**Hand-over after customer visit: parallel motor mounting kit**

The customer builds compact handling machines with ball screw axes. A servo motor in line with the screw makes each axis too long, so they want the motor folded back beside it. They need a mounting kit: a closed housing that carries the motor and links the two shafts at exactly 1:1, turning the same way. We expect 1,000 kits a year. It is a mid-priced accessory: cost matters, but so does a drive that doesn't slip.

**Fixed interfaces**
- Axis: end face at least 60 mm square, centring collar 48 mm x 3 mm, four M5 threads 12 mm deep on 46 x 36 mm. Plain 8 mm shaft, ending 28 mm beyond the face. They have broken thin shafts like this through side load.
- Motor: 60 mm square flange, 6 mm thick, pilot 50 x 3 mm, four 4.5 mm holes on a 70 mm circle at 45 degrees. Plain 12 mm shaft, 30 mm long.
- The motor may sit above, below, left or right of the axis. The axis holds the kit; there are no feet.

**Targets**
- Housing at most 80 mm wide, 190 mm long and 75 mm deep from the mounting face.
- The carriage sweeps up to 55 mm from the axis centreline. The motor body must stay outside that.
- Mass at most 2 kg without the motor.
- 6 Nm peaks in both directions; up to 4,500 rpm.
- Rotating inertia at most 100 kg mm², since the axis reverses constantly.
- -10 to +60 °C, dry workshop with dust and chips: IP40. Moving parts guarded, opened only with a tool.

**Service**
Fitters must be able to renew wearing parts with the housing still on the axis. They carry hand tools with 250 mm handles and shouldn't need to pull harder than 200 N. No oil bath, and no regular greasing.

The designer's answer:

**What the two shafts ask for**

The brief asks for 6 Nm peaks. I size the drive for 7 Nm to keep some margin. Both shafts are plain, so the torque has to pass by friction, in both directions. The 8 mm axis shaft is the delicate one, because any side pull bends it once per turn.

The motor is 60 mm square and must stay 55 mm from the axis centreline, so the shafts are at least 85 mm apart.

**Linking them: a toothed belt**

Two equal gears would each be as large as the centre distance. At 85 mm they already break the 80 mm width limit, and they reverse the rotation. Idler gears cure both faults but add bearings and need oil. A chain needs oil too. A toothed belt runs dry, keeps 1:1 exactly and turns both shafts the same way.

I choose a 3 mm round-tooth belt, 25 mm wide, on two pulleys of 39 teeth. The pitch radius is 39 x 3 / 2π = 18.6 mm, so 7 Nm pulls with 7 / 0.0186 = 376 N. The belt is a high-torque grade good for 500 N.

The pulley size is boxed in from both sides:
- With 33 teeth, only about 1.1 mm of metal would remain between the tooth grooves and the clamping taper inside.
- With 45 teeth, the two steel pulleys would gain about 60 kg mm². That breaks the inertia limit, as the present set is estimated at 86.

The centre distance is 96 mm, which takes a belt of 103 whole teeth, 309 mm long. A distance of 90 mm would clear the carriage, but the island described below, 46 mm long, would then have under 1 mm in all between the pulley flanges with the motor pushed in.

**Gripping plain shafts without a key**

Grub screws scar the shaft. A split hub with one cross screw needs about 7 / (0.15 x 0.008) = 5.8 kN from that screw, and it has to sit beyond the teeth, where it adds depth and imbalance.

Instead, each pulley is the nut of its own collet. A slit sleeve with a 10 degree cone and an M22 x 1 thread sits inside the pulley. An 8 mm socket bit holds the sleeve while a 27 mm ring spanner turns the pulley, and six segments close on the shaft.

With greased faces (friction 0.08), thread and cone together resist with an arm of about 6.8 mm. Tightening the axis pulley to 35 Nm therefore draws 35 / 0.0068 = 5.1 kN. The cone turns this into 5.1 / tan 10° = 29 kN of squeeze. About a sixth is lost in bending the segments, and the rest holds 24 kN x 0.15 x 4 mm = 14 Nm. The thicker motor shaft needs only 25 Nm for the same grip.

Pulleys and flanges are ferritic stainless 430. An austenitic pulley would open about 0.007 mm more than the sleeve between 20 and 60 °C, and the whole elastic squeeze is only one to two hundredths. The motor sleeve is 17-4PH, bought aged. The axis sleeve is 440C, because part of it has to be hardened.

**Sparing the 8 mm shaft**

The belt's middle lies 24 mm from the mounting face. Overhung, and with no tension left in the slack run, the axis shaft would see 376 N x 24 mm / 50 mm³ = 180 MPa, reversed every turn.

So the axis sleeve carries on past the pulley as a 14 mm journal and runs in a sealed needle bush. The middle of its needles is about 54 mm from the face and takes 376 x 24 / 54 = 170 N, if the shaft is taken as supported at the face.

An aluminium bracket holds the bush. Its M6 screw passes a 6.6 mm hole, so the bracket settles on the journal before it is clamped. A dowel would force the journal to the bracket's position instead. At 10 Nm the screw clamps with 10 / (0.2 x 0.006) = 8.3 kN, which friction turns into more than 1.2 kN of hold.

The 12 mm motor shaft is left overhung: the same sum gives 53 MPa.

**An island between the belt runs**

The base and cover are two milled halves, 36 and 28.5 mm deep. Inside the base, the belt passes either side of a solid island that carries the bracket. The island stands 2.5 mm above the joint, and its top is also the setting gauge: each pulley is fixed with its rear flange flush with it. A second tapped hole allows a counter bearing on the motor side in a later kit.

The width follows from the axis screws. Their head seats span 57.5 mm, and 70 mm leaves 6.25 mm of wall on each side. Slanted slots take the 46 x 36 pattern and the same pattern turned by 90 degrees. The screws have 11 mm flange heads to bridge these 5.5 mm slots.

**Tensioning with the motor itself**

A tensioning roller adds bearings and inertia. I let the motor slide instead. Its pilot recess and screw slots are lengthened, which gives it 2.5 mm of travel. The fitter pushes the motor in, slides on both pulleys with the belt round them, levers the motor back and tightens four M4 screws.

Set by feel, too little tension lets the belt jump teeth, and too much wears bearings or can break a shaft. Each run therefore gets 376 / 2 = 188 N. The slack run then only just goes loose at 7 Nm, and up to there both runs together pull on a shaft with no more than 376 N.

This takes 2 x 188 = 376 N at the motor, more than the 200 N a fitter should pull. So the mounting face has an M5 hole between axis and motor. A cover screw turned into it is the post for a fitter's lever, an 8 mm square steel bar 250 mm long, which pushes the motor's flange away. With 25 mm of the bar beyond the post and the hand 200 mm from it, 376 x 25 / 200 = 47 N is enough. The post has to come out again, because it stands within the carriage's 55 mm and the cover needs its screw.

The fitter plucks the belt and reads its note with a tension meter. A run of 96 mm, at 18 g / 309 mm = 0.058 kg/m, should sound at √(188 / 0.058) / (2 x 0.096) = 296 Hz.

At 3 Nm each screw gives 3 / (0.2 x 0.004) = 3.75 kN. Four of them hold about 2.2 kN by friction, against 376 N of belt pull. Their square nuts lie in walled pockets that stop them turning, and the cover shuts them in.

**Made from bar**

A thousand kits a year don't repay casting dies. Base, cover and bracket are milled from 6061-T6 bar and tumbled; base and cover are then anodised. This asks for round inside corners and reachable pockets: the belt channels are 10.3 mm wide, so a 10 mm cutter gets to the floor.

Pulleys are turned from bar with the teeth already cut, so nothing may stand above the teeth and the flanges are separate rings. Flanges and sleeves are turned as well. The journal is induction hardened and ground.

Belt, needle bush, screws, washers and nuts are bought.

**Order of assembly**

1. Press the flanges onto the pulleys and roll the spigot corners over them; press the bush into the bracket.
2. Seat the base on the axis collar and tighten its four screws from inside.
3. Lay in the square nuts and fit the motor loosely, pushed toward the axis.
4. Grease the sleeves' cones and threads, start them in the pulleys, loop the belt round both and slide the set onto the dry shafts.
5. Set the rear flanges flush with the island and tighten the pulleys.
6. Slide the bracket onto the journal and clamp it while the belt is still slack, so that the bush shares the belt's tension too.
7. Turn a cover screw into the mounting face, lever the motor back until the belt has its tension, tighten the motor screws and take the cover screw out.
8. Screw on the cover.

**Check against the brief**

- Ratio and direction: met, 39 teeth on both pulleys.
- Housing: met, 70 x 170.5 x 64.5 mm against 80 x 190 x 75.
- Carriage clearance: met. With the motor pushed fully in, its body is 96 - 1.3 - 30 = 64.7 mm from the axis centreline, against 55.
- Four motor positions: met. The slots take the 46 x 36 pattern both ways round, and each way can be turned by 180 degrees.
- Interfaces: met. The axis screws reach 16 - 5 = 11 mm into the 12 mm threads, and the shafts 28 - 8.5 = 19.5 and 30 - 8.5 = 21.5 mm into the sleeves, past the 14 mm cones.
- Thin shaft: with the bush, its bare part bends with (376 - 170) x 8.5 / 50 = 35 MPa, if supported at the face. Fatigue under this and the torque isn't shown; it has to be worked out for the axis maker's steel.
- Mass: about 1.8 kg, to be weighed.
- 6 Nm: the tight run carries 188 + 322 / 2 = 349 N, a factor of 1.43. The clamps are to be tested; if the cone's friction is 0.12 instead of 0.08, their grip falls to about 9 Nm.
- 4,500 rpm: belt speed 8.8 m/s; to be tested.
- Inertia: estimated at 86 kg mm²; to be tested.
- -10 to +60 °C: to be tested, above all the clamps when warm. From 20 to 60 °C the aluminium housing also moves the shafts 96 x 0.000023 x 40 = 0.09 mm apart and tightens the belt, while cold slackens it; the change in pull has to be worked out from the belt's stiffness.
- IP40: to be tested. The joint has no gasket, and beside the motor about 100 mm lies between cover screws.
- Guarding: met, five screws hold the cover.
- Service: access met. Cover, bracket and pulleys come off with the base in place; the bush is renewed with its bracket, because its seat is blind. Tightening to 35 Nm on a 250 mm handle takes 140 N and levering the motor back 47 N; the force to loosen a clamp after long use is to be tested.
- Lubrication: met. The belt runs dry and the bush is greased for life.
- Cost: not costed; parts and assembly have to be priced for 1,000 kits a year before release.

Some weaknesses remain. The motor's own bearings take the whole belt pull of 376 N 24 mm from its flange, even at rest, so each motor's permitted side load must be checked. A motor that permits less needs a counter bearing on its side that is levered back with it, so that it shares the belt's tension; this isn't in the model yet. The belt's 296 Hz is worked out as for a plain string. A short, stiff belt sounds higher, so the note must be checked under a known pull before any kit goes out. A vertical axis needs its own safeguard against a broken belt. The motor's brake can't keep the load from falling once the belt breaks or is taken off, so no kit may go onto such an axis without a fail-safe brake on its screw or carriage that also closes when the belt breaks. That brake belongs to the axis, so the kit's instructions must state this limit.

design.py (build123d, millimetres) builds the pieces and their assembly, and ends with product, the parts list, where each made piece names the folder of its shop programs. Its other words: bodies: what moves as one, the first standing still; joins: how the copies of a body hold; joints: a tree, each at 0 in the pose drawn; holds_by: the pair that keeps a setting, or hand, or load; flexible: thin and springy; stops: copies that meet at the end of a range; couples: gears, screws, belts and cables; order: each copy with the way it comes from, and how far; show: about six seconds of the product at work; stands: false if it is held, hung or bolted down; mounted: what a wall, door or bench holds; set: formed after fitting; hosted: borne by the machine named in part_of; part_of: the larger machine; in_place: wound, tied or threaded where it sits; yearly: how many are made in a year; spec: the ratings, loads, sizes and flows of such a product.

FILE: design.py
"""Parallel motor mounting kit: a 1:1 toothed belt drive in a two-piece housing."""
import math
from collections import namedtuple

from build123d import *


# Housing. In the pieces, x runs from the axis shaft toward the motor and z inward from the mounting face.
WIDTH, HEIGHT = 70, 170.5
BASE_T, COVER_T = 36, 28.5
CENTRES = 96
AXIS_TO_TOP, CROWN, CORNER_R = 34.5, 3.5, 1
SCALLOP_X, SCALLOP_R, SCALLOP_DEPTH = CENTRES / 2, 33, 3
EDGE, SMALL_EDGE = 0.5, 0.3
BOTTOM_X = HEIGHT - AXIS_TO_TOP

# Axis face: centring collar 48 H7, four M5 on 46 x 36; the slots take that pattern turned by 90 degrees too
COLLAR_D, COLLAR_LEAD, RECESS_DEPTH, OPENING_D = 48, 0.8, 3.5, 42
AXIS_ALONG, AXIS_ACROSS = 36, 46
AXIS_SLOT_W = 5.5
AXIS_SEAT_Z, AXIS_SEAT_W = 5, 11.5
AXIS_SCREW_R = (AXIS_ALONG + AXIS_ACROSS) / 2 / math.sqrt(2)
AXIS_SLOT_RUN = (AXIS_ACROSS - AXIS_ALONG) / math.sqrt(2)

# Motor face: servo flange 60, in its version with 4.5 holes and a shaft of 12 x 30.
# Pilot 50 x 3 and four M4 on a circle of 70, all lengthened so that the motor can be levered back to tension the belt.
PILOT_D, PILOT_PLAY, MOTOR_CIRCLE, TRAVEL = 50, 0.1, 70, 2.5
MOTOR_OPENING_W, MOTOR_SLOT_W, MOTOR_FLANGE_T = 43, 4.5, 6
MOTOR_HALF = MOTOR_CIRCLE / 2 / math.sqrt(2)
LEVER_POST_X = 52  # a cover screw, turned into the mounting face here, is the post for the lever
# The nut pockets are walled all round, let a nut slide only as far as its screw, and are shut by the cover
NUT_POCKET_L, NUT_POCKET_W, NUT_POCKET_DEPTH, NUT_WALL = 15.1, 7.2, 5, 0.8
NUT_SEAT_Z = BASE_T - NUT_POCKET_DEPTH

# Inside the housing
FLOOR_Z, MOTOR_FLOOR_Z = 8, 7
CHAMBER_D, CHANNELS_W = 46, 2 * (MOTOR_HALF - NUT_WALL) - NUT_POCKET_W
ISLAND_L, ISLAND_W, ISLAND_R = 46, 20, 4
COVER_POCKET_W, COVER_POCKET_DEPTH = 44, 26
TIP_ROOM_D, TIP_ROOM_DEPTH = 7, 3.5  # in the cover, for the tips of the motor screws
COVER_SCREW_Y, COVER_SCREW_XS, COVER_END_SCREW_X = 28, (-8, 28), BOTTOM_X - 9
COVER_HOLE_D, COVER_CBORE_D, COVER_CBORE_DEPTH = 5.5, 10, 5.5
TAP_DEPTH, TAP_DRILL_DEPTH = 15, 18

# Belt and pulleys: round-tooth profile 3M. The belt is good for 500 N; the kit's limit of 7 Nm pulls with 376 N.
PITCH, TEETH, BELT_W, BELT_PLAY = 3, 39, 25, 1
BELT_BACK, BELT_LAND = 0.8, 0.38  # outside and inside the pitch line
BELT_TOOTH = [(1.1, 0), (0.85, 0.55), (0.62, 0.95), (0.3, 1.15)]  # half width, depth
PITCH_R = TEETH * PITCH / (2 * math.pi)
BELT_TEETH = TEETH + 2 * CENTRES // PITCH
TIP_R = PITCH_R - BELT_LAND
GROOVE_DEPTH, GROOVE_R, TOOTH_R, FIRST_GROOVE = 1.2, 0.95, 0.3, 90 + 180 / TEETH
NOSE_Z = 8.5  # faces of sleeve and pulley behind the mounting face
FLANGE_D, RIM_D, RIM_T = 42, 34.5, 1
# Each flange is pressed onto a spigot, whose corner is then rolled to a bevel and spreads over it as a bead
SPIGOT_D, FLANGE_GRIP, FLANGE_T, FLANGE_LEAD, RIM_BEVEL = 33.7, 0.03, 1.5, 0.4, 0.5
HUB_D, HEX_AF, PULLEY_L = 30.5, 27, 36
TEETH_FROM = RIM_T + FLANGE_T
TEETH_TO = TEETH_FROM + BELT_W + BELT_PLAY
BODY_L = TEETH_TO + FLANGE_T + RIM_T
ISLAND_Z = NOSE_Z + TEETH_TO + FLANGE_T  # the reference face: the rear flanges are set flush with it

# Clamping sleeves: bores H7 for plain shafts h7 to k7. With grease on cone and thread, and the pulley tightened to 35 Nm
# on the axis and 25 Nm on the motor against a socket bit on a 250 mm handle, each holds about 15 Nm on a dry shaft.
AXIS_BORE, MOTOR_BORE = 8, 12
CONE_D, SLITS, SLIT_W = 27, 6, 1
CONE_ANGLE, CONE_L, NECK_D, NECK_R, SLIT_DEPTH, BORE_DEPTH = 10, 14, 20.5, 0.5, 25, 26
THREAD_D, THREAD_PITCH, THREAD_FROM, THREAD_LEAD = 22, 1, 26, 0.7  # M22 x 1, nine turns share a draw of 5 kN
SOCKET_AF, SOCKET_PILOT, CHIP_ROOM = 8.1, 8.2, 2  # for an 8 mm bit
AXIS_SOCKET_DEPTH, MOTOR_SOCKET_DEPTH = 12, 8
TAPER = math.tan(math.radians(CONE_ANGLE))
TAPER_L = (CONE_D - THREAD_D) / 2 / TAPER
DRILL_POINT = 1 / math.tan(math.radians(59))

# Counter bearing: drawn cup needle bush HK1414-RS on a journal 14 h6, greased for life. Its seal faces the pulley,
# and the blind seat shuts its other end and holds spare grease.
JOURNAL_D, BUSH_D, BUSH_L, BUSH_WALL, BUSH_SEAL, NEEDLES = 14, 20, 14, 1, 2, 19
NEEDLE_ROOM = BUSH_L - BUSH_SEAL - 2 * BUSH_WALL
BRACKET_W, BRACKET_T, BRACKET_STEP, BRACKET_R = 28, 16, 7, 3
BRACKET_REACH, BRACKET_FOOT = 34, 18
SEAT_D, SEAT_DEPTH = BUSH_D - 0.03, BUSH_L + 0.2  # R6
GREASE_ROOM_D, GREASE_ROOM_DEPTH = 17, 15
RELIEF_W, RELIEF_DEPTH = 1.5, 0.3  # for the grinding wheel
# The bracket floats on its screw, so that the journal centres it without strain. Its wide foot grips with more torque than
# the screw's head, so tightening doesn't swing it, and then holds 1,300 N by friction
BRACKET_HOLE_D, BRACKET_CBORE_D, BRACKET_CBORE_DEPTH = 6.6, 11, 9
BRACKET_H = BRACKET_STEP + BRACKET_T
BUSH_Z = ISLAND_Z + BRACKET_STEP + SEAT_DEPTH - BUSH_L
AXIS_SLEEVE_L = ISLAND_Z + BRACKET_STEP + BUSH_L - NOSE_Z

# Fasteners: socket screws ISO 4762, lock washers DIN 127, square nuts in the form of DIN 557
Screw = namedtuple("Screw", "d pitch length head key flange", defaults=[0])
AXIS_SCREW = Screw(5, 0.8, 16, 8.5, 4, 11)  # a ribbed flange bridges the slot and locks the screw
MOTOR_SCREW = Screw(4, 0.7, 45, 7, 3)
COVER_SCREW, BRACKET_SCREW = Screw(5, 0.8, 35, 8.5, 4), Screw(6, 1, 25, 10, 5)
WASHER_D, WASHER_BORE, WASHER_T, WASHER_GAP = 7.6, 4.1, 0.9, 0.4
NUT_AF, NUT_T = 7, 3.2

AXIS_SCREWS = [(i * AXIS_ALONG / 2, j * AXIS_ACROSS / 2) for i in (-1, 1) for j in (-1, 1)]
MOTOR_SCREWS = [(CENTRES + i * MOTOR_HALF, j * MOTOR_HALF) for i in (-1, 1) for j in (-1, 1)]
COVER_SCREWS = [(x, j * COVER_SCREW_Y) for x in COVER_SCREW_XS for j in (-1, 1)] + [(COVER_END_SCREW_X, 0)]
ISLAND_HOLES = [(BRACKET_REACH, 0), (CENTRES - BRACKET_REACH, 0)]  # the second is for kits whose motor sleeve has a journal too
ON_FLOOR, OVER = (Align.CENTER, Align.CENTER, Align.MIN), Rot(180, 0, 0)


def housing_outline():
    shoulder, half = CROWN - AXIS_TO_TOP, WIDTH / 2
    with BuildSketch() as outline:
        with BuildLine():
            Polyline((shoulder, -half), (BOTTOM_X, -half), (BOTTOM_X, half), (shoulder, half))
            ThreePointArc((shoulder, half), (-AXIS_TO_TOP, 0), (shoulder, -half))
        make_face()
        fillet(outline.vertices(), CORNER_R)
        with Locations([(SCALLOP_X, j * (half - SCALLOP_DEPTH + SCALLOP_R)) for j in (-1, 1)]):
            Circle(SCALLOP_R, mode=Mode.SUBTRACT)
    return outline.sketch


def slots(places, length, width):
    """Oblongs along the belt."""
    with BuildSketch() as oblongs:
        with Locations(places):
            SlotOverall(length, width)
    return oblongs.sketch


def motor_room(width):
    return slots([(CENTRES, 0)], width + TRAVEL, width)


def motor_slots():
    return slots(MOTOR_SCREWS, MOTOR_SCREW.d + TRAVEL, MOTOR_SLOT_W)


def axis_slots(width):
    with BuildSketch() as slanted:
        with PolarLocations(AXIS_SCREW_R, 4, 45):
            SlotCenterToCenter(AXIS_SLOT_RUN, width, rotation=90)
    return slanted.sketch


def head_bays():
    """Each reaches across the axis chamber to the heads of two axis screws"""
    return [RectangleRounded(2 * AXIS_SCREW_R + AXIS_SEAT_W, AXIS_SLOT_RUN + AXIS_SEAT_W, AXIS_SEAT_W / 2, rotation=angle, mode=Mode.PRIVATE)
            for angle in (45, -45)]


def island():
    """It parts the belt channels, stands proud of the joint face and carries the bracket"""
    with BuildSketch() as post:
        with Locations((CENTRES / 2, 0)):
            RectangleRounded(ISLAND_L, ISLAND_W, ISLAND_R)
    return post.sketch


def nut_pockets():
    return slots(MOTOR_SCREWS, NUT_POCKET_L, NUT_POCKET_W)


def mouth(part, z, x):
    """The edges of the opening about (x, 0) in the flat face at height z."""
    wires = [w for f in part.faces().filter_by(Plane.XY) if abs(f.center().Z - z) < 1e-3 for w in f.inner_wires()]
    return min(wires, key=lambda w: (w.bounding_box().center() - Vector(x, 0, z)).length).edges()


def make_base():
    with BuildPart() as base:
        extrude(housing_outline(), BASE_T)
        chamfer(base.edges().filter_by(Plane.XY), EDGE)
        extrude(island(), ISLAND_Z)
        # stepped openings for axis and motor
        with BuildSketch():
            Circle(COLLAR_D / 2)
            add(motor_room(PILOT_D + PILOT_PLAY))
        extrude(amount=RECESS_DEPTH, mode=Mode.SUBTRACT)
        with BuildSketch():
            Circle(OPENING_D / 2)
            add(motor_room(MOTOR_OPENING_W))
        extrude(amount=FLOOR_Z, mode=Mode.SUBTRACT)
        chamfer(mouth(base, 0, 0), COLLAR_LEAD)
        chamfer(mouth(base, 0, CENTRES) + mouth(base, RECESS_DEPTH, 0) + mouth(base, RECESS_DEPTH, CENTRES), SMALL_EDGE)
        # screw slots
        with BuildSketch():
            add([axis_slots(AXIS_SLOT_W), motor_slots()])
        extrude(amount=BASE_T, mode=Mode.SUBTRACT)
        # axis chamber, and belt channels round the island
        with BuildSketch(Plane.XY.offset(FLOOR_Z)):
            Circle(CHAMBER_D / 2)
            add(head_bays())
            Rectangle(CENTRES, CHANNELS_W, align=(Align.MIN, Align.CENTER))
            add(island(), mode=Mode.SUBTRACT)
        extrude(amount=BASE_T, mode=Mode.SUBTRACT)
        # seats of the axis screws, motor chamber and nut pockets
        for room, floor, top in ((axis_slots(AXIS_SEAT_W), AXIS_SEAT_Z, FLOOR_Z), (motor_room(CHAMBER_D), MOTOR_FLOOR_Z, BASE_T),
                                 (nut_pockets(), NUT_SEAT_Z, BASE_T)):
            with BuildSketch(Plane.XY.offset(floor)):
                add(room)
            extrude(amount=top - floor, mode=Mode.SUBTRACT)
        # tapped holes for cover and bracket
        for places, z, screw in ((COVER_SCREWS, BASE_T, COVER_SCREW), (ISLAND_HOLES, ISLAND_Z, BRACKET_SCREW)):
            with Locations([(x, y, z) for x, y in places]):
                Hole(screw.d / 2, TAP_DEPTH)
                Hole((screw.d - screw.pitch) / 2, TAP_DRILL_DEPTH)
        # tapped hole in the mounting face for the lever's post
        with Locations(Pos(LEVER_POST_X, 0, 0) * OVER):
            Hole(COVER_SCREW.d / 2, TAP_DEPTH)
            Hole((COVER_SCREW.d - COVER_SCREW.pitch) / 2, TAP_DRILL_DEPTH)
    return base.part


def cover_pocket():
    """Room for the ends of the pulleys and the counter bearing"""
    return slots([(CENTRES / 2, 0)], CENTRES + TRAVEL + COVER_POCKET_W, COVER_POCKET_W)


def make_cover():
    with BuildPart() as cover:
        extrude(housing_outline(), COVER_T)
        chamfer(cover.edges().filter_by(Plane.XY), EDGE)
        extrude(cover_pocket(), COVER_POCKET_DEPTH, mode=Mode.SUBTRACT)
        with Locations(MOTOR_SCREWS):
            Cylinder(TIP_ROOM_D / 2, TIP_ROOM_DEPTH, align=ON_FLOOR, mode=Mode.SUBTRACT)
        with Locations([(x, y, COVER_T) for x, y in COVER_SCREWS]):
            CounterBoreHole(COVER_HOLE_D / 2, COVER_CBORE_D / 2, COVER_CBORE_DEPTH)
    return cover.part


def bracket_outline():
    end = BRACKET_REACH + BRACKET_FOOT / 2
    with BuildSketch() as outline:
        with Locations(((end - BRACKET_W / 2) / 2, 0)):
            RectangleRounded(end + BRACKET_W / 2, BRACKET_W, BRACKET_R)
    return outline.sketch


def make_bracket():
    """Its foot stands on the island and its arm reaches over the axis pulley"""
    with BuildPart() as bracket:
        extrude(bracket_outline(), BRACKET_H)
        chamfer(bracket.edges().group_by(Axis.Z)[-1], EDGE)
        Box(2 * BRACKET_REACH - BRACKET_FOOT, BRACKET_W, BRACKET_STEP, align=ON_FLOOR, mode=Mode.SUBTRACT)
        with Locations(Pos(0, 0, BRACKET_STEP) * OVER):
            CounterSinkHole(SEAT_D / 2, SEAT_D / 2 + EDGE, SEAT_DEPTH, counter_sink_angle=90)
            Hole(GREASE_ROOM_D / 2, GREASE_ROOM_DEPTH)
        with Locations((BRACKET_REACH, 0, BRACKET_H)):
            CounterBoreHole(BRACKET_HOLE_D / 2, BRACKET_CBORE_D / 2, BRACKET_CBORE_DEPTH)
    return bracket.part


def toothed_outline():
    """Round grooves between teeth with rounded tips"""
    with BuildSketch() as wheel:
        Circle(TIP_R)
        with PolarLocations(TIP_R - GROOVE_DEPTH + GROOVE_R, TEETH, FIRST_GROOVE):
            Circle(GROOVE_R, mode=Mode.SUBTRACT)
        fillet([v for v in wheel.vertices() if abs(math.hypot(v.X, v.Y) - TIP_R) < 1e-3], TOOTH_R)
    return wheel.sketch


def make_pulley(rolled=True):
    spigot, bead = SPIGOT_D / 2, (RIM_D - SPIGOT_D) / 2
    rim = [(spigot - RIM_BEVEL, 0), (spigot + bead, RIM_BEVEL + bead), (spigot + bead, RIM_T), (spigot, RIM_T)] if rolled else [(spigot, 0)]
    with BuildPart() as pulley:
        with BuildSketch(Plane.XZ):
            Polygon((CONE_D / 2, 0), *rim, *[(r, BODY_L - z) for r, z in rim[::-1]],
                    (HUB_D / 2, BODY_L), (HUB_D / 2, PULLEY_L - EDGE), (HUB_D / 2 - EDGE, PULLEY_L),
                    (THREAD_D / 2, PULLEY_L), (THREAD_D / 2, TAPER_L), align=None)
        revolve(axis=Axis.Z)
        # teeth
        with BuildSketch(Plane.XY.offset(TEETH_FROM)):
            add(toothed_outline())
            Circle(spigot, mode=Mode.SUBTRACT)
        extrude(amount=TEETH_TO - TEETH_FROM)
        # hexagon for a 27 mm ring spanner
        with BuildSketch(Plane.XY.offset(BODY_L)):
            Circle(HUB_D)
            RegularPolygon(HEX_AF / 2, 6, major_radius=False, mode=Mode.SUBTRACT)
        extrude(amount=PULLEY_L - BODY_L, mode=Mode.SUBTRACT)
    return pulley.part


def make_flange():
    """The top face meets the teeth and falls away outside them to lead the belt in."""
    bore = (SPIGOT_D - FLANGE_GRIP) / 2
    with BuildPart() as flange:
        with BuildSketch(Plane.XZ):
            Polygon((bore, 0), (FLANGE_D / 2, 0), (FLANGE_D / 2, FLANGE_T - FLANGE_LEAD), (TIP_R, FLANGE_T),
                    (bore + SMALL_EDGE, FLANGE_T), (bore, FLANGE_T - SMALL_EDGE), align=None)
        revolve(axis=Axis.Z)
    return flange.part


def sleeve(bore, socket, tail):
    """A slit collet: cone, neck and thread; tail is its outline beyond the thread."""
    length, thread = tail[-1][1], THREAD_D / 2
    pilot_z = length - socket - CHIP_ROOM
    with BuildPart() as collet:
        with BuildSketch(Plane.XZ) as section:
            Polygon((bore / 2, SMALL_EDGE), (bore / 2 + SMALL_EDGE, 0), (CONE_D / 2 - SMALL_EDGE, 0), (CONE_D / 2 - SMALL_EDGE * TAPER, SMALL_EDGE),
                    (CONE_D / 2 - CONE_L * TAPER, CONE_L), (NECK_D / 2, CONE_L), (NECK_D / 2, THREAD_FROM),
                    (thread, THREAD_FROM + thread - NECK_D / 2), (thread, PULLEY_L - THREAD_LEAD), (thread - THREAD_LEAD, PULLEY_L),
                    *tail, (0, length), (0, BORE_DEPTH + bore / 2 * DRILL_POINT), (bore / 2, BORE_DEPTH), align=None)
            fillet(section.vertices().sort_by_distance((NECK_D / 2, CONE_L))[0], NECK_R)
        revolve(axis=Axis.Z)
        with BuildSketch():
            with PolarLocations(0, SLITS // 2, angular_range=180):
                Rectangle(CONE_D + 2, SLIT_W)
        extrude(amount=SLIT_DEPTH, mode=Mode.SUBTRACT)
        # socket by which it is held while the pulley is tightened
        with BuildSketch(Plane.XZ):
            Polygon((0, length), (0, pilot_z - SOCKET_PILOT / 2 * DRILL_POINT), (SOCKET_PILOT / 2, pilot_z), (SOCKET_PILOT / 2, length), align=None)
        revolve(axis=Axis.Z, mode=Mode.SUBTRACT)
        with BuildSketch(Plane.XY.offset(length)):
            RegularPolygon(SOCKET_AF / 2, 6, major_radius=False)
        extrude(amount=-socket, mode=Mode.SUBTRACT)
    return collet.part


def make_motor_sleeve():
    return sleeve(MOTOR_BORE, MOTOR_SOCKET_DEPTH, [(SOCKET_PILOT / 2, PULLEY_L)])


def make_axis_sleeve():
    journal = JOURNAL_D / 2
    relief = [(journal - RELIEF_DEPTH, PULLEY_L), (journal - RELIEF_DEPTH, PULLEY_L + RELIEF_W), (journal, PULLEY_L + RELIEF_W)]
    return sleeve(AXIS_BORE, AXIS_SOCKET_DEPTH, [*relief, (journal, AXIS_SLEEVE_L - EDGE), (journal - EDGE, AXIS_SLEEVE_L)])


def on_belt(s, h):
    """The point s along the belt's pitch line and h outside it."""
    side, s = divmod(s, BELT_TEETH * PITCH / 2)
    turn = max(s - CENTRES, 0) / PITCH_R
    x, y = min(s, CENTRES) + (PITCH_R + h) * math.sin(turn), (PITCH_R + h) * math.cos(turn)
    return (CENTRES - x, -y) if side else (x, y)


def make_belt():
    """Endless, taut round both pulleys"""
    tooth = [(-u, d) for u, d in BELT_TOOTH] + BELT_TOOTH[::-1]
    inside = [on_belt((k + 0.5) * PITCH + u, -BELT_LAND - d) for k in range(BELT_TEETH) for u, d in tooth]
    with BuildPart() as belt:
        with BuildSketch():
            with Locations((CENTRES / 2, 0)):
                SlotCenterToCenter(CENTRES, 2 * (PITCH_R + BELT_BACK))
            Polygon(*inside[::-1], align=None, mode=Mode.SUBTRACT)
        extrude(amount=BELT_W / 2, both=True)
    return belt.part


def make_bush_cup():
    with BuildPart() as cup:
        Cylinder(BUSH_D / 2, BUSH_L, align=ON_FLOOR)
        fillet(cup.edges().filter_by(GeomType.CIRCLE), 0.8 * BUSH_WALL)
        with Locations((0, 0, BUSH_WALL + BUSH_SEAL)):
            Cylinder(BUSH_D / 2 - BUSH_WALL, NEEDLE_ROOM, align=ON_FLOOR, mode=Mode.SUBTRACT)
        Hole(JOURNAL_D / 2 + 0.45)
        # the seal's lip
        with BuildSketch(Plane.XY.offset(BUSH_WALL)):
            Circle(BUSH_D / 2 - BUSH_WALL)
            Circle(JOURNAL_D / 2, mode=Mode.SUBTRACT)
        extrude(amount=BUSH_SEAL / 4)
    return cup.part


def make_bush_needles():
    needle = (BUSH_D - JOURNAL_D) / 2 - BUSH_WALL
    middle = (JOURNAL_D + needle) / 2
    with BuildPart() as needles:
        Cylinder(middle + needle / 4, NEEDLE_ROOM - 0.2)  # cage
        Hole(middle - needle / 5)
        with PolarLocations(middle, NEEDLES):
            Cylinder(needle / 2 - 0.01, NEEDLE_ROOM - 1.5)
    return Pos(0, 0, (BUSH_L + BUSH_SEAL) / 2) * needles.part


def make_cap_screw(size):
    d, _, length, head, key, flange = size
    with BuildPart() as screw:
        Cylinder(head / 2, d, align=ON_FLOOR)
        chamfer(screw.edges().sort_by(Axis.Z)[-1], d / 10)
        if flange:
            Cylinder(flange / 2, d / 4, align=ON_FLOOR)
        with BuildSketch():
            Circle(d / 2)
        extrude(amount=-length)
        chamfer(screw.edges().sort_by(Axis.Z)[0], d / 10)
        with BuildSketch(Plane.XY.offset(d)):
            RegularPolygon(key / 2, 6, major_radius=False)
        extrude(amount=-0.55 * d, mode=Mode.SUBTRACT)
    return screw.part


def make_lock_washer():
    with BuildPart() as washer:
        Cylinder(WASHER_D / 2, WASHER_T, align=ON_FLOOR)
        Hole(WASHER_BORE / 2)
        Box(WASHER_D, WASHER_GAP, WASHER_T, align=(Align.MIN, Align.CENTER, Align.MIN), mode=Mode.SUBTRACT)
    return washer.part


def make_square_nut():
    with BuildPart() as nut:
        Box(NUT_AF, NUT_AF, NUT_T, align=ON_FLOOR)
        Hole(MOTOR_SCREW.d / 2)
    return nut.part


AXIS_HEIGHT, MOTOR_HEIGHT = BOTTOM_X, BOTTOM_X - CENTRES
KIT = Location(Plane((0, 0, AXIS_HEIGHT), x_dir=(0, 0, -1), z_dir=(0, 1, 0)))

if __name__ == "__main__":
    pulley, flange, washer, nut = make_pulley(), make_flange(), make_lock_washer(), make_square_nut()
    axis_screw, motor_screw, cover_screw = (make_cap_screw(s) for s in (AXIS_SCREW, MOTOR_SCREW, COVER_SCREW))
    shafts = [KIT * Pos(x, 0, NOSE_Z) for x in (0, CENTRES)]
    flange_seats = [Pos(0, 0, RIM_T), Pos(0, 0, BODY_L - RIM_T) * OVER]
    assembly = Compound(children=[
        KIT * make_base(),  # Base-1
        KIT * Pos(0, 0, BASE_T) * make_cover(),  # Cover-1
        *[shaft * pulley for shaft in shafts],  # Pulley
        *[shaft * seat * flange for shaft in shafts for seat in flange_seats],  # Flange
        shafts[0] * make_axis_sleeve(),  # Axis sleeve-1
        shafts[1] * make_motor_sleeve(),  # Motor sleeve-1
        shafts[0] * Pos(0, 0, BODY_L / 2) * make_belt(),  # Belt-1
        KIT * Pos(0, 0, ISLAND_Z) * make_bracket(),  # Bracket-1
        KIT * Pos(0, 0, BUSH_Z) * make_bush_cup(),  # Bush cup-1
        KIT * Pos(0, 0, BUSH_Z) * make_bush_needles(),  # Bush needles-1
        KIT * Pos(BRACKET_REACH, 0, ISLAND_Z + BRACKET_H - BRACKET_CBORE_DEPTH) * make_cap_screw(BRACKET_SCREW),  # Bracket screw-1
        *[KIT * Pos(x, y, AXIS_SEAT_Z) * axis_screw for x, y in AXIS_SCREWS],  # Axis screw
        *[KIT * Pos(x, y, -MOTOR_FLANGE_T - WASHER_T) * OVER * motor_screw for x, y in MOTOR_SCREWS],  # Motor screw
        *[KIT * Pos(x, y, -MOTOR_FLANGE_T) * OVER * washer for x, y in MOTOR_SCREWS],  # Lock washer
        *[KIT * Pos(x, y, NUT_SEAT_Z) * nut for x, y in MOTOR_SCREWS],  # Square nut
        *[KIT * Pos(x, y, BASE_T + COVER_T - COVER_CBORE_DEPTH) * cover_screw for x, y in COVER_SCREWS],  # Cover screw
    ])


def copies(name, count):
    return [f"{name}-{k + 1}" for k in range(count)]


def bought_screw(screw):
    return {"bought": f"ISO4762 M{screw.d}x{screw.length}", "finish": "zinc steel"}


def clamp_thread(male, start):
    return [{"male": male, "d": THREAD_D, "pitch": THREAD_PITCH, "from": [0, 0, start], "to": [0, 0, PULLEY_L]}]


def pulley_set(k, collet):
    return {"group": f"pulley set {k}", "steps": [
        {"put": [f"Pulley-{k}"]},
        {"put": [f"Flange-{2 * k - 1}"], "from": FRONT, "travel": 10},
        {"put": [f"Flange-{2 * k}"], "from": BACK, "travel": 15},
        {"put": [collet], "from": FRONT, "travel": 55}]}


FRONT, BACK, DOWN = [0, -1, 0], [0, 1, 0], [0, 0, -1]
BUSH = f"drawn cup needle bearing HK1414-RS, sealed and greased, {JOURNAL_D} x {BUSH_D} x {BUSH_L}"
product = {
    "name": "Parallel motor mounting kit",
    "yearly": 1000,
    "part_of": "ball screw linear axis with servo motor",
    "stands": False,
    "mounted": ["Base-1", *copies("Axis screw", 4)],  # the axis carries the base
    "pieces": {
        "Base": {"folder": "base", "material": "aluminium 6061-T6", "finish": "aluminium"},
        "Cover": {"folder": "cover", "material": "aluminium 6061-T6", "finish": "aluminium"},
        "Bracket": {"folder": "bracket", "material": "aluminium 6061-T6", "finish": "aluminium"},
        # Pulley and flanges are ferritic: they grow with heat as sleeve and shaft do, so the clamp keeps its grip when warm
        "Pulley": {"folder": "pulley", "material": "stainless steel 430", "finish": "stainless steel", "set": True,
                   "threads": clamp_thread(False, TAPER_L)},
        "Flange": {"folder": "flange", "material": "stainless steel 430", "finish": "stainless steel"},
        "Axis sleeve": {"folder": "axis_sleeve", "material": "stainless steel 440C", "finish": "stainless steel",
                        "threads": clamp_thread(True, THREAD_FROM)},
        "Motor sleeve": {"folder": "motor_sleeve", "material": "stainless steel 17-4PH", "finish": "stainless steel",
                         "threads": clamp_thread(True, THREAD_FROM)},
        "Belt": {"bought": f"timing belt round-tooth 3 mm, high-torque grade for 500 N, {BELT_W} wide, endless, {BELT_TEETH * PITCH} long, {BELT_TEETH} teeth",
                 "material": "rubber CR", "finish": "black rubber", "grams": 18, "flexible": True},
        "Bush cup": {"bought": BUSH, "material": "case-hardened sheet steel", "finish": "bright steel", "grams": 7.3},
        "Bush needles": {"bought": BUSH, "material": "bearing steel 100Cr6 needles in a steel cage", "finish": "bright steel", "grams": 4.7},
        "Bracket screw": bought_screw(BRACKET_SCREW),
        "Axis screw": {"bought": f"socket head screw with ribbed flange M{AXIS_SCREW.d}x{AXIS_SCREW.length}", "material": "steel", "finish": "zinc steel",
                       "grams": 4.5, "hosted": True,
                       "threads": [{"male": True, "d": AXIS_SCREW.d, "pitch": AXIS_SCREW.pitch, "from": [0, 0, 0], "to": [0, 0, -AXIS_SCREW.length]}]},
        # Each clamps the motor's flange, which lies between its washer and the base and is not drawn
        "Motor screw": bought_screw(MOTOR_SCREW),
        "Cover screw": bought_screw(COVER_SCREW),
        "Lock washer": {"bought": "spring lock washer M4, DIN 127 B, 4.1 x 7.6 x 0.9", "material": "spring steel", "finish": "zinc steel", "grams": 0.2},
        "Square nut": {"bought": "square nut M4, 7 x 7 x 3.2", "material": "steel", "finish": "zinc steel", "grams": 0.9,
                       "threads": [{"male": False, "d": MOTOR_SCREW.d, "pitch": MOTOR_SCREW.pitch, "from": [0, 0, 0], "to": [0, 0, NUT_T]}]},
    },
    "bodies": {
        "housing": ["Base-1"],
        "motor fixing": [*copies("Motor screw", 4), *copies("Lock washer", 4), *copies("Square nut", 4)],
        # The needles' cage runs at less than half the journal's speed
        "axis pulley": ["Pulley-1", "Flange-1", "Flange-2", "Axis sleeve-1", "Bush needles-1"],
        "motor pulley": ["Pulley-2", "Flange-3", "Flange-4", "Motor sleeve-1"],
    },
    "joins": [["Bush cup-1", "Bracket-1", "press"], *[[f"Pulley-{(k + 2) // 2}", f"Flange-{k + 1}", "stake"] for k in range(4)]],
    "joints": [
        # The motor slides with its four screws, and all four clamp it; away from the axis the taut belt stops it first
        {"name": "tension", "type": "slide", "on": "housing", "moves": "motor fixing", "at": [0, 0, MOTOR_HEIGHT], "axis": DOWN,
         "range": [-TRAVEL / 2, TRAVEL / 2], "holds_by": ["Square nut-1", "Base-1"]},
        {"name": "motor", "type": "hinge", "on": "motor fixing", "moves": "motor pulley", "at": [0, NOSE_Z, MOTOR_HEIGHT], "axis": BACK, "hosted": True},
        {"name": "axis", "type": "hinge", "on": "housing", "moves": "axis pulley", "at": [0, NOSE_Z, AXIS_HEIGHT], "axis": BACK, "hosted": True},
    ],
    "stops": [{"joint": "tension", "at": end * TRAVEL / 2, "between": ["Motor screw-1", "Base-1"]} for end in (-1, 1)],
    "couples": [{"follows": "axis", "drive": "motor", "between": ["Pulley-1", "Pulley-2"], "belt": "Belt-1"}],
    # The base goes onto the axis, the motor goes on with its screws, and the drive slides onto both shafts
    "order": [
        {"put": ["Base-1"]},
        {"put": copies("Axis screw", 4), "from": BACK, "travel": 50},
        {"put": copies("Square nut", 4), "from": BACK, "travel": 25},
        *[{"group": f"motor fixing {k}", "steps": [
            {"put": [f"Motor screw-{k}"]},
            {"put": [f"Lock washer-{k}"], "from": BACK, "travel": 50}]} for k in range(1, 5)],
        {"put": [f"@motor fixing {k}" for k in range(1, 5)], "from": FRONT, "travel": 50},
        pulley_set(1, "Axis sleeve-1"),
        pulley_set(2, "Motor sleeve-1"),
        {"group": "drive", "steps": [
            {"put": ["@pulley set 1"]},
            {"put": ["@pulley set 2"], "from": BACK, "travel": 55},
            {"put": ["Belt-1"], "in_place": "wound"}]},  # the endless belt is looped over both pulleys
        {"put": ["@drive"], "from": BACK, "travel": 35},
        {"group": "counter bearing", "steps": [
            {"put": ["Bracket-1"]},
            {"put": ["Bush cup-1", "Bush needles-1"], "from": FRONT, "travel": 25}]},
        {"put": ["@counter bearing"], "from": BACK, "travel": 25},
        {"put": ["Bracket screw-1"], "from": BACK, "travel": 35},  # only then is the belt tensioned
        {"put": ["Cover-1"], "from": BACK, "travel": 25},
        {"put": copies("Cover screw", 5), "from": BACK, "travel": 45},
    ],
    "show": [
        {"move": {"tension": -TRAVEL / 2}, "seconds": 0.5},
        {"move": {"tension": 0}, "seconds": 0.5},
        {"move": {"motor": 720}, "seconds": 3},
        {"move": {"motor": 360}, "seconds": 2},
    ],
    "spec": {
        "size": [WIDTH, BASE_T + COVER_T + AXIS_SCREW.length - AXIS_SEAT_Z, HEIGHT],
        "grams": 1800,
        # Servo 60 motors come with shafts of 11 to 14, and each has its own kit: this one is for the 12 mm shaft
        "mates": [["Motor sleeve-1", "servo 60 input", [0, 0, MOTOR_HEIGHT], FRONT],
                  ["Base-1", f"axis collar {COLLAR_D} with 4 x M5 on {AXIS_ACROSS} x {AXIS_ALONG}", [0, 0, AXIS_HEIGHT], FRONT],
                  ["Axis sleeve-1", f"plain shaft {AXIS_BORE}"], ["Motor sleeve-1", f"plain shaft {MOTOR_BORE}"]],
        "loads": [{"joint": "motor", "newton_metres": 7}],
        "work": [{"drive": "motor", "by": "motor", "out": "axis", "travel": 360, "newtons": 7000, "rated": 7180}],  # N mm, with 180 at no load
    },
}
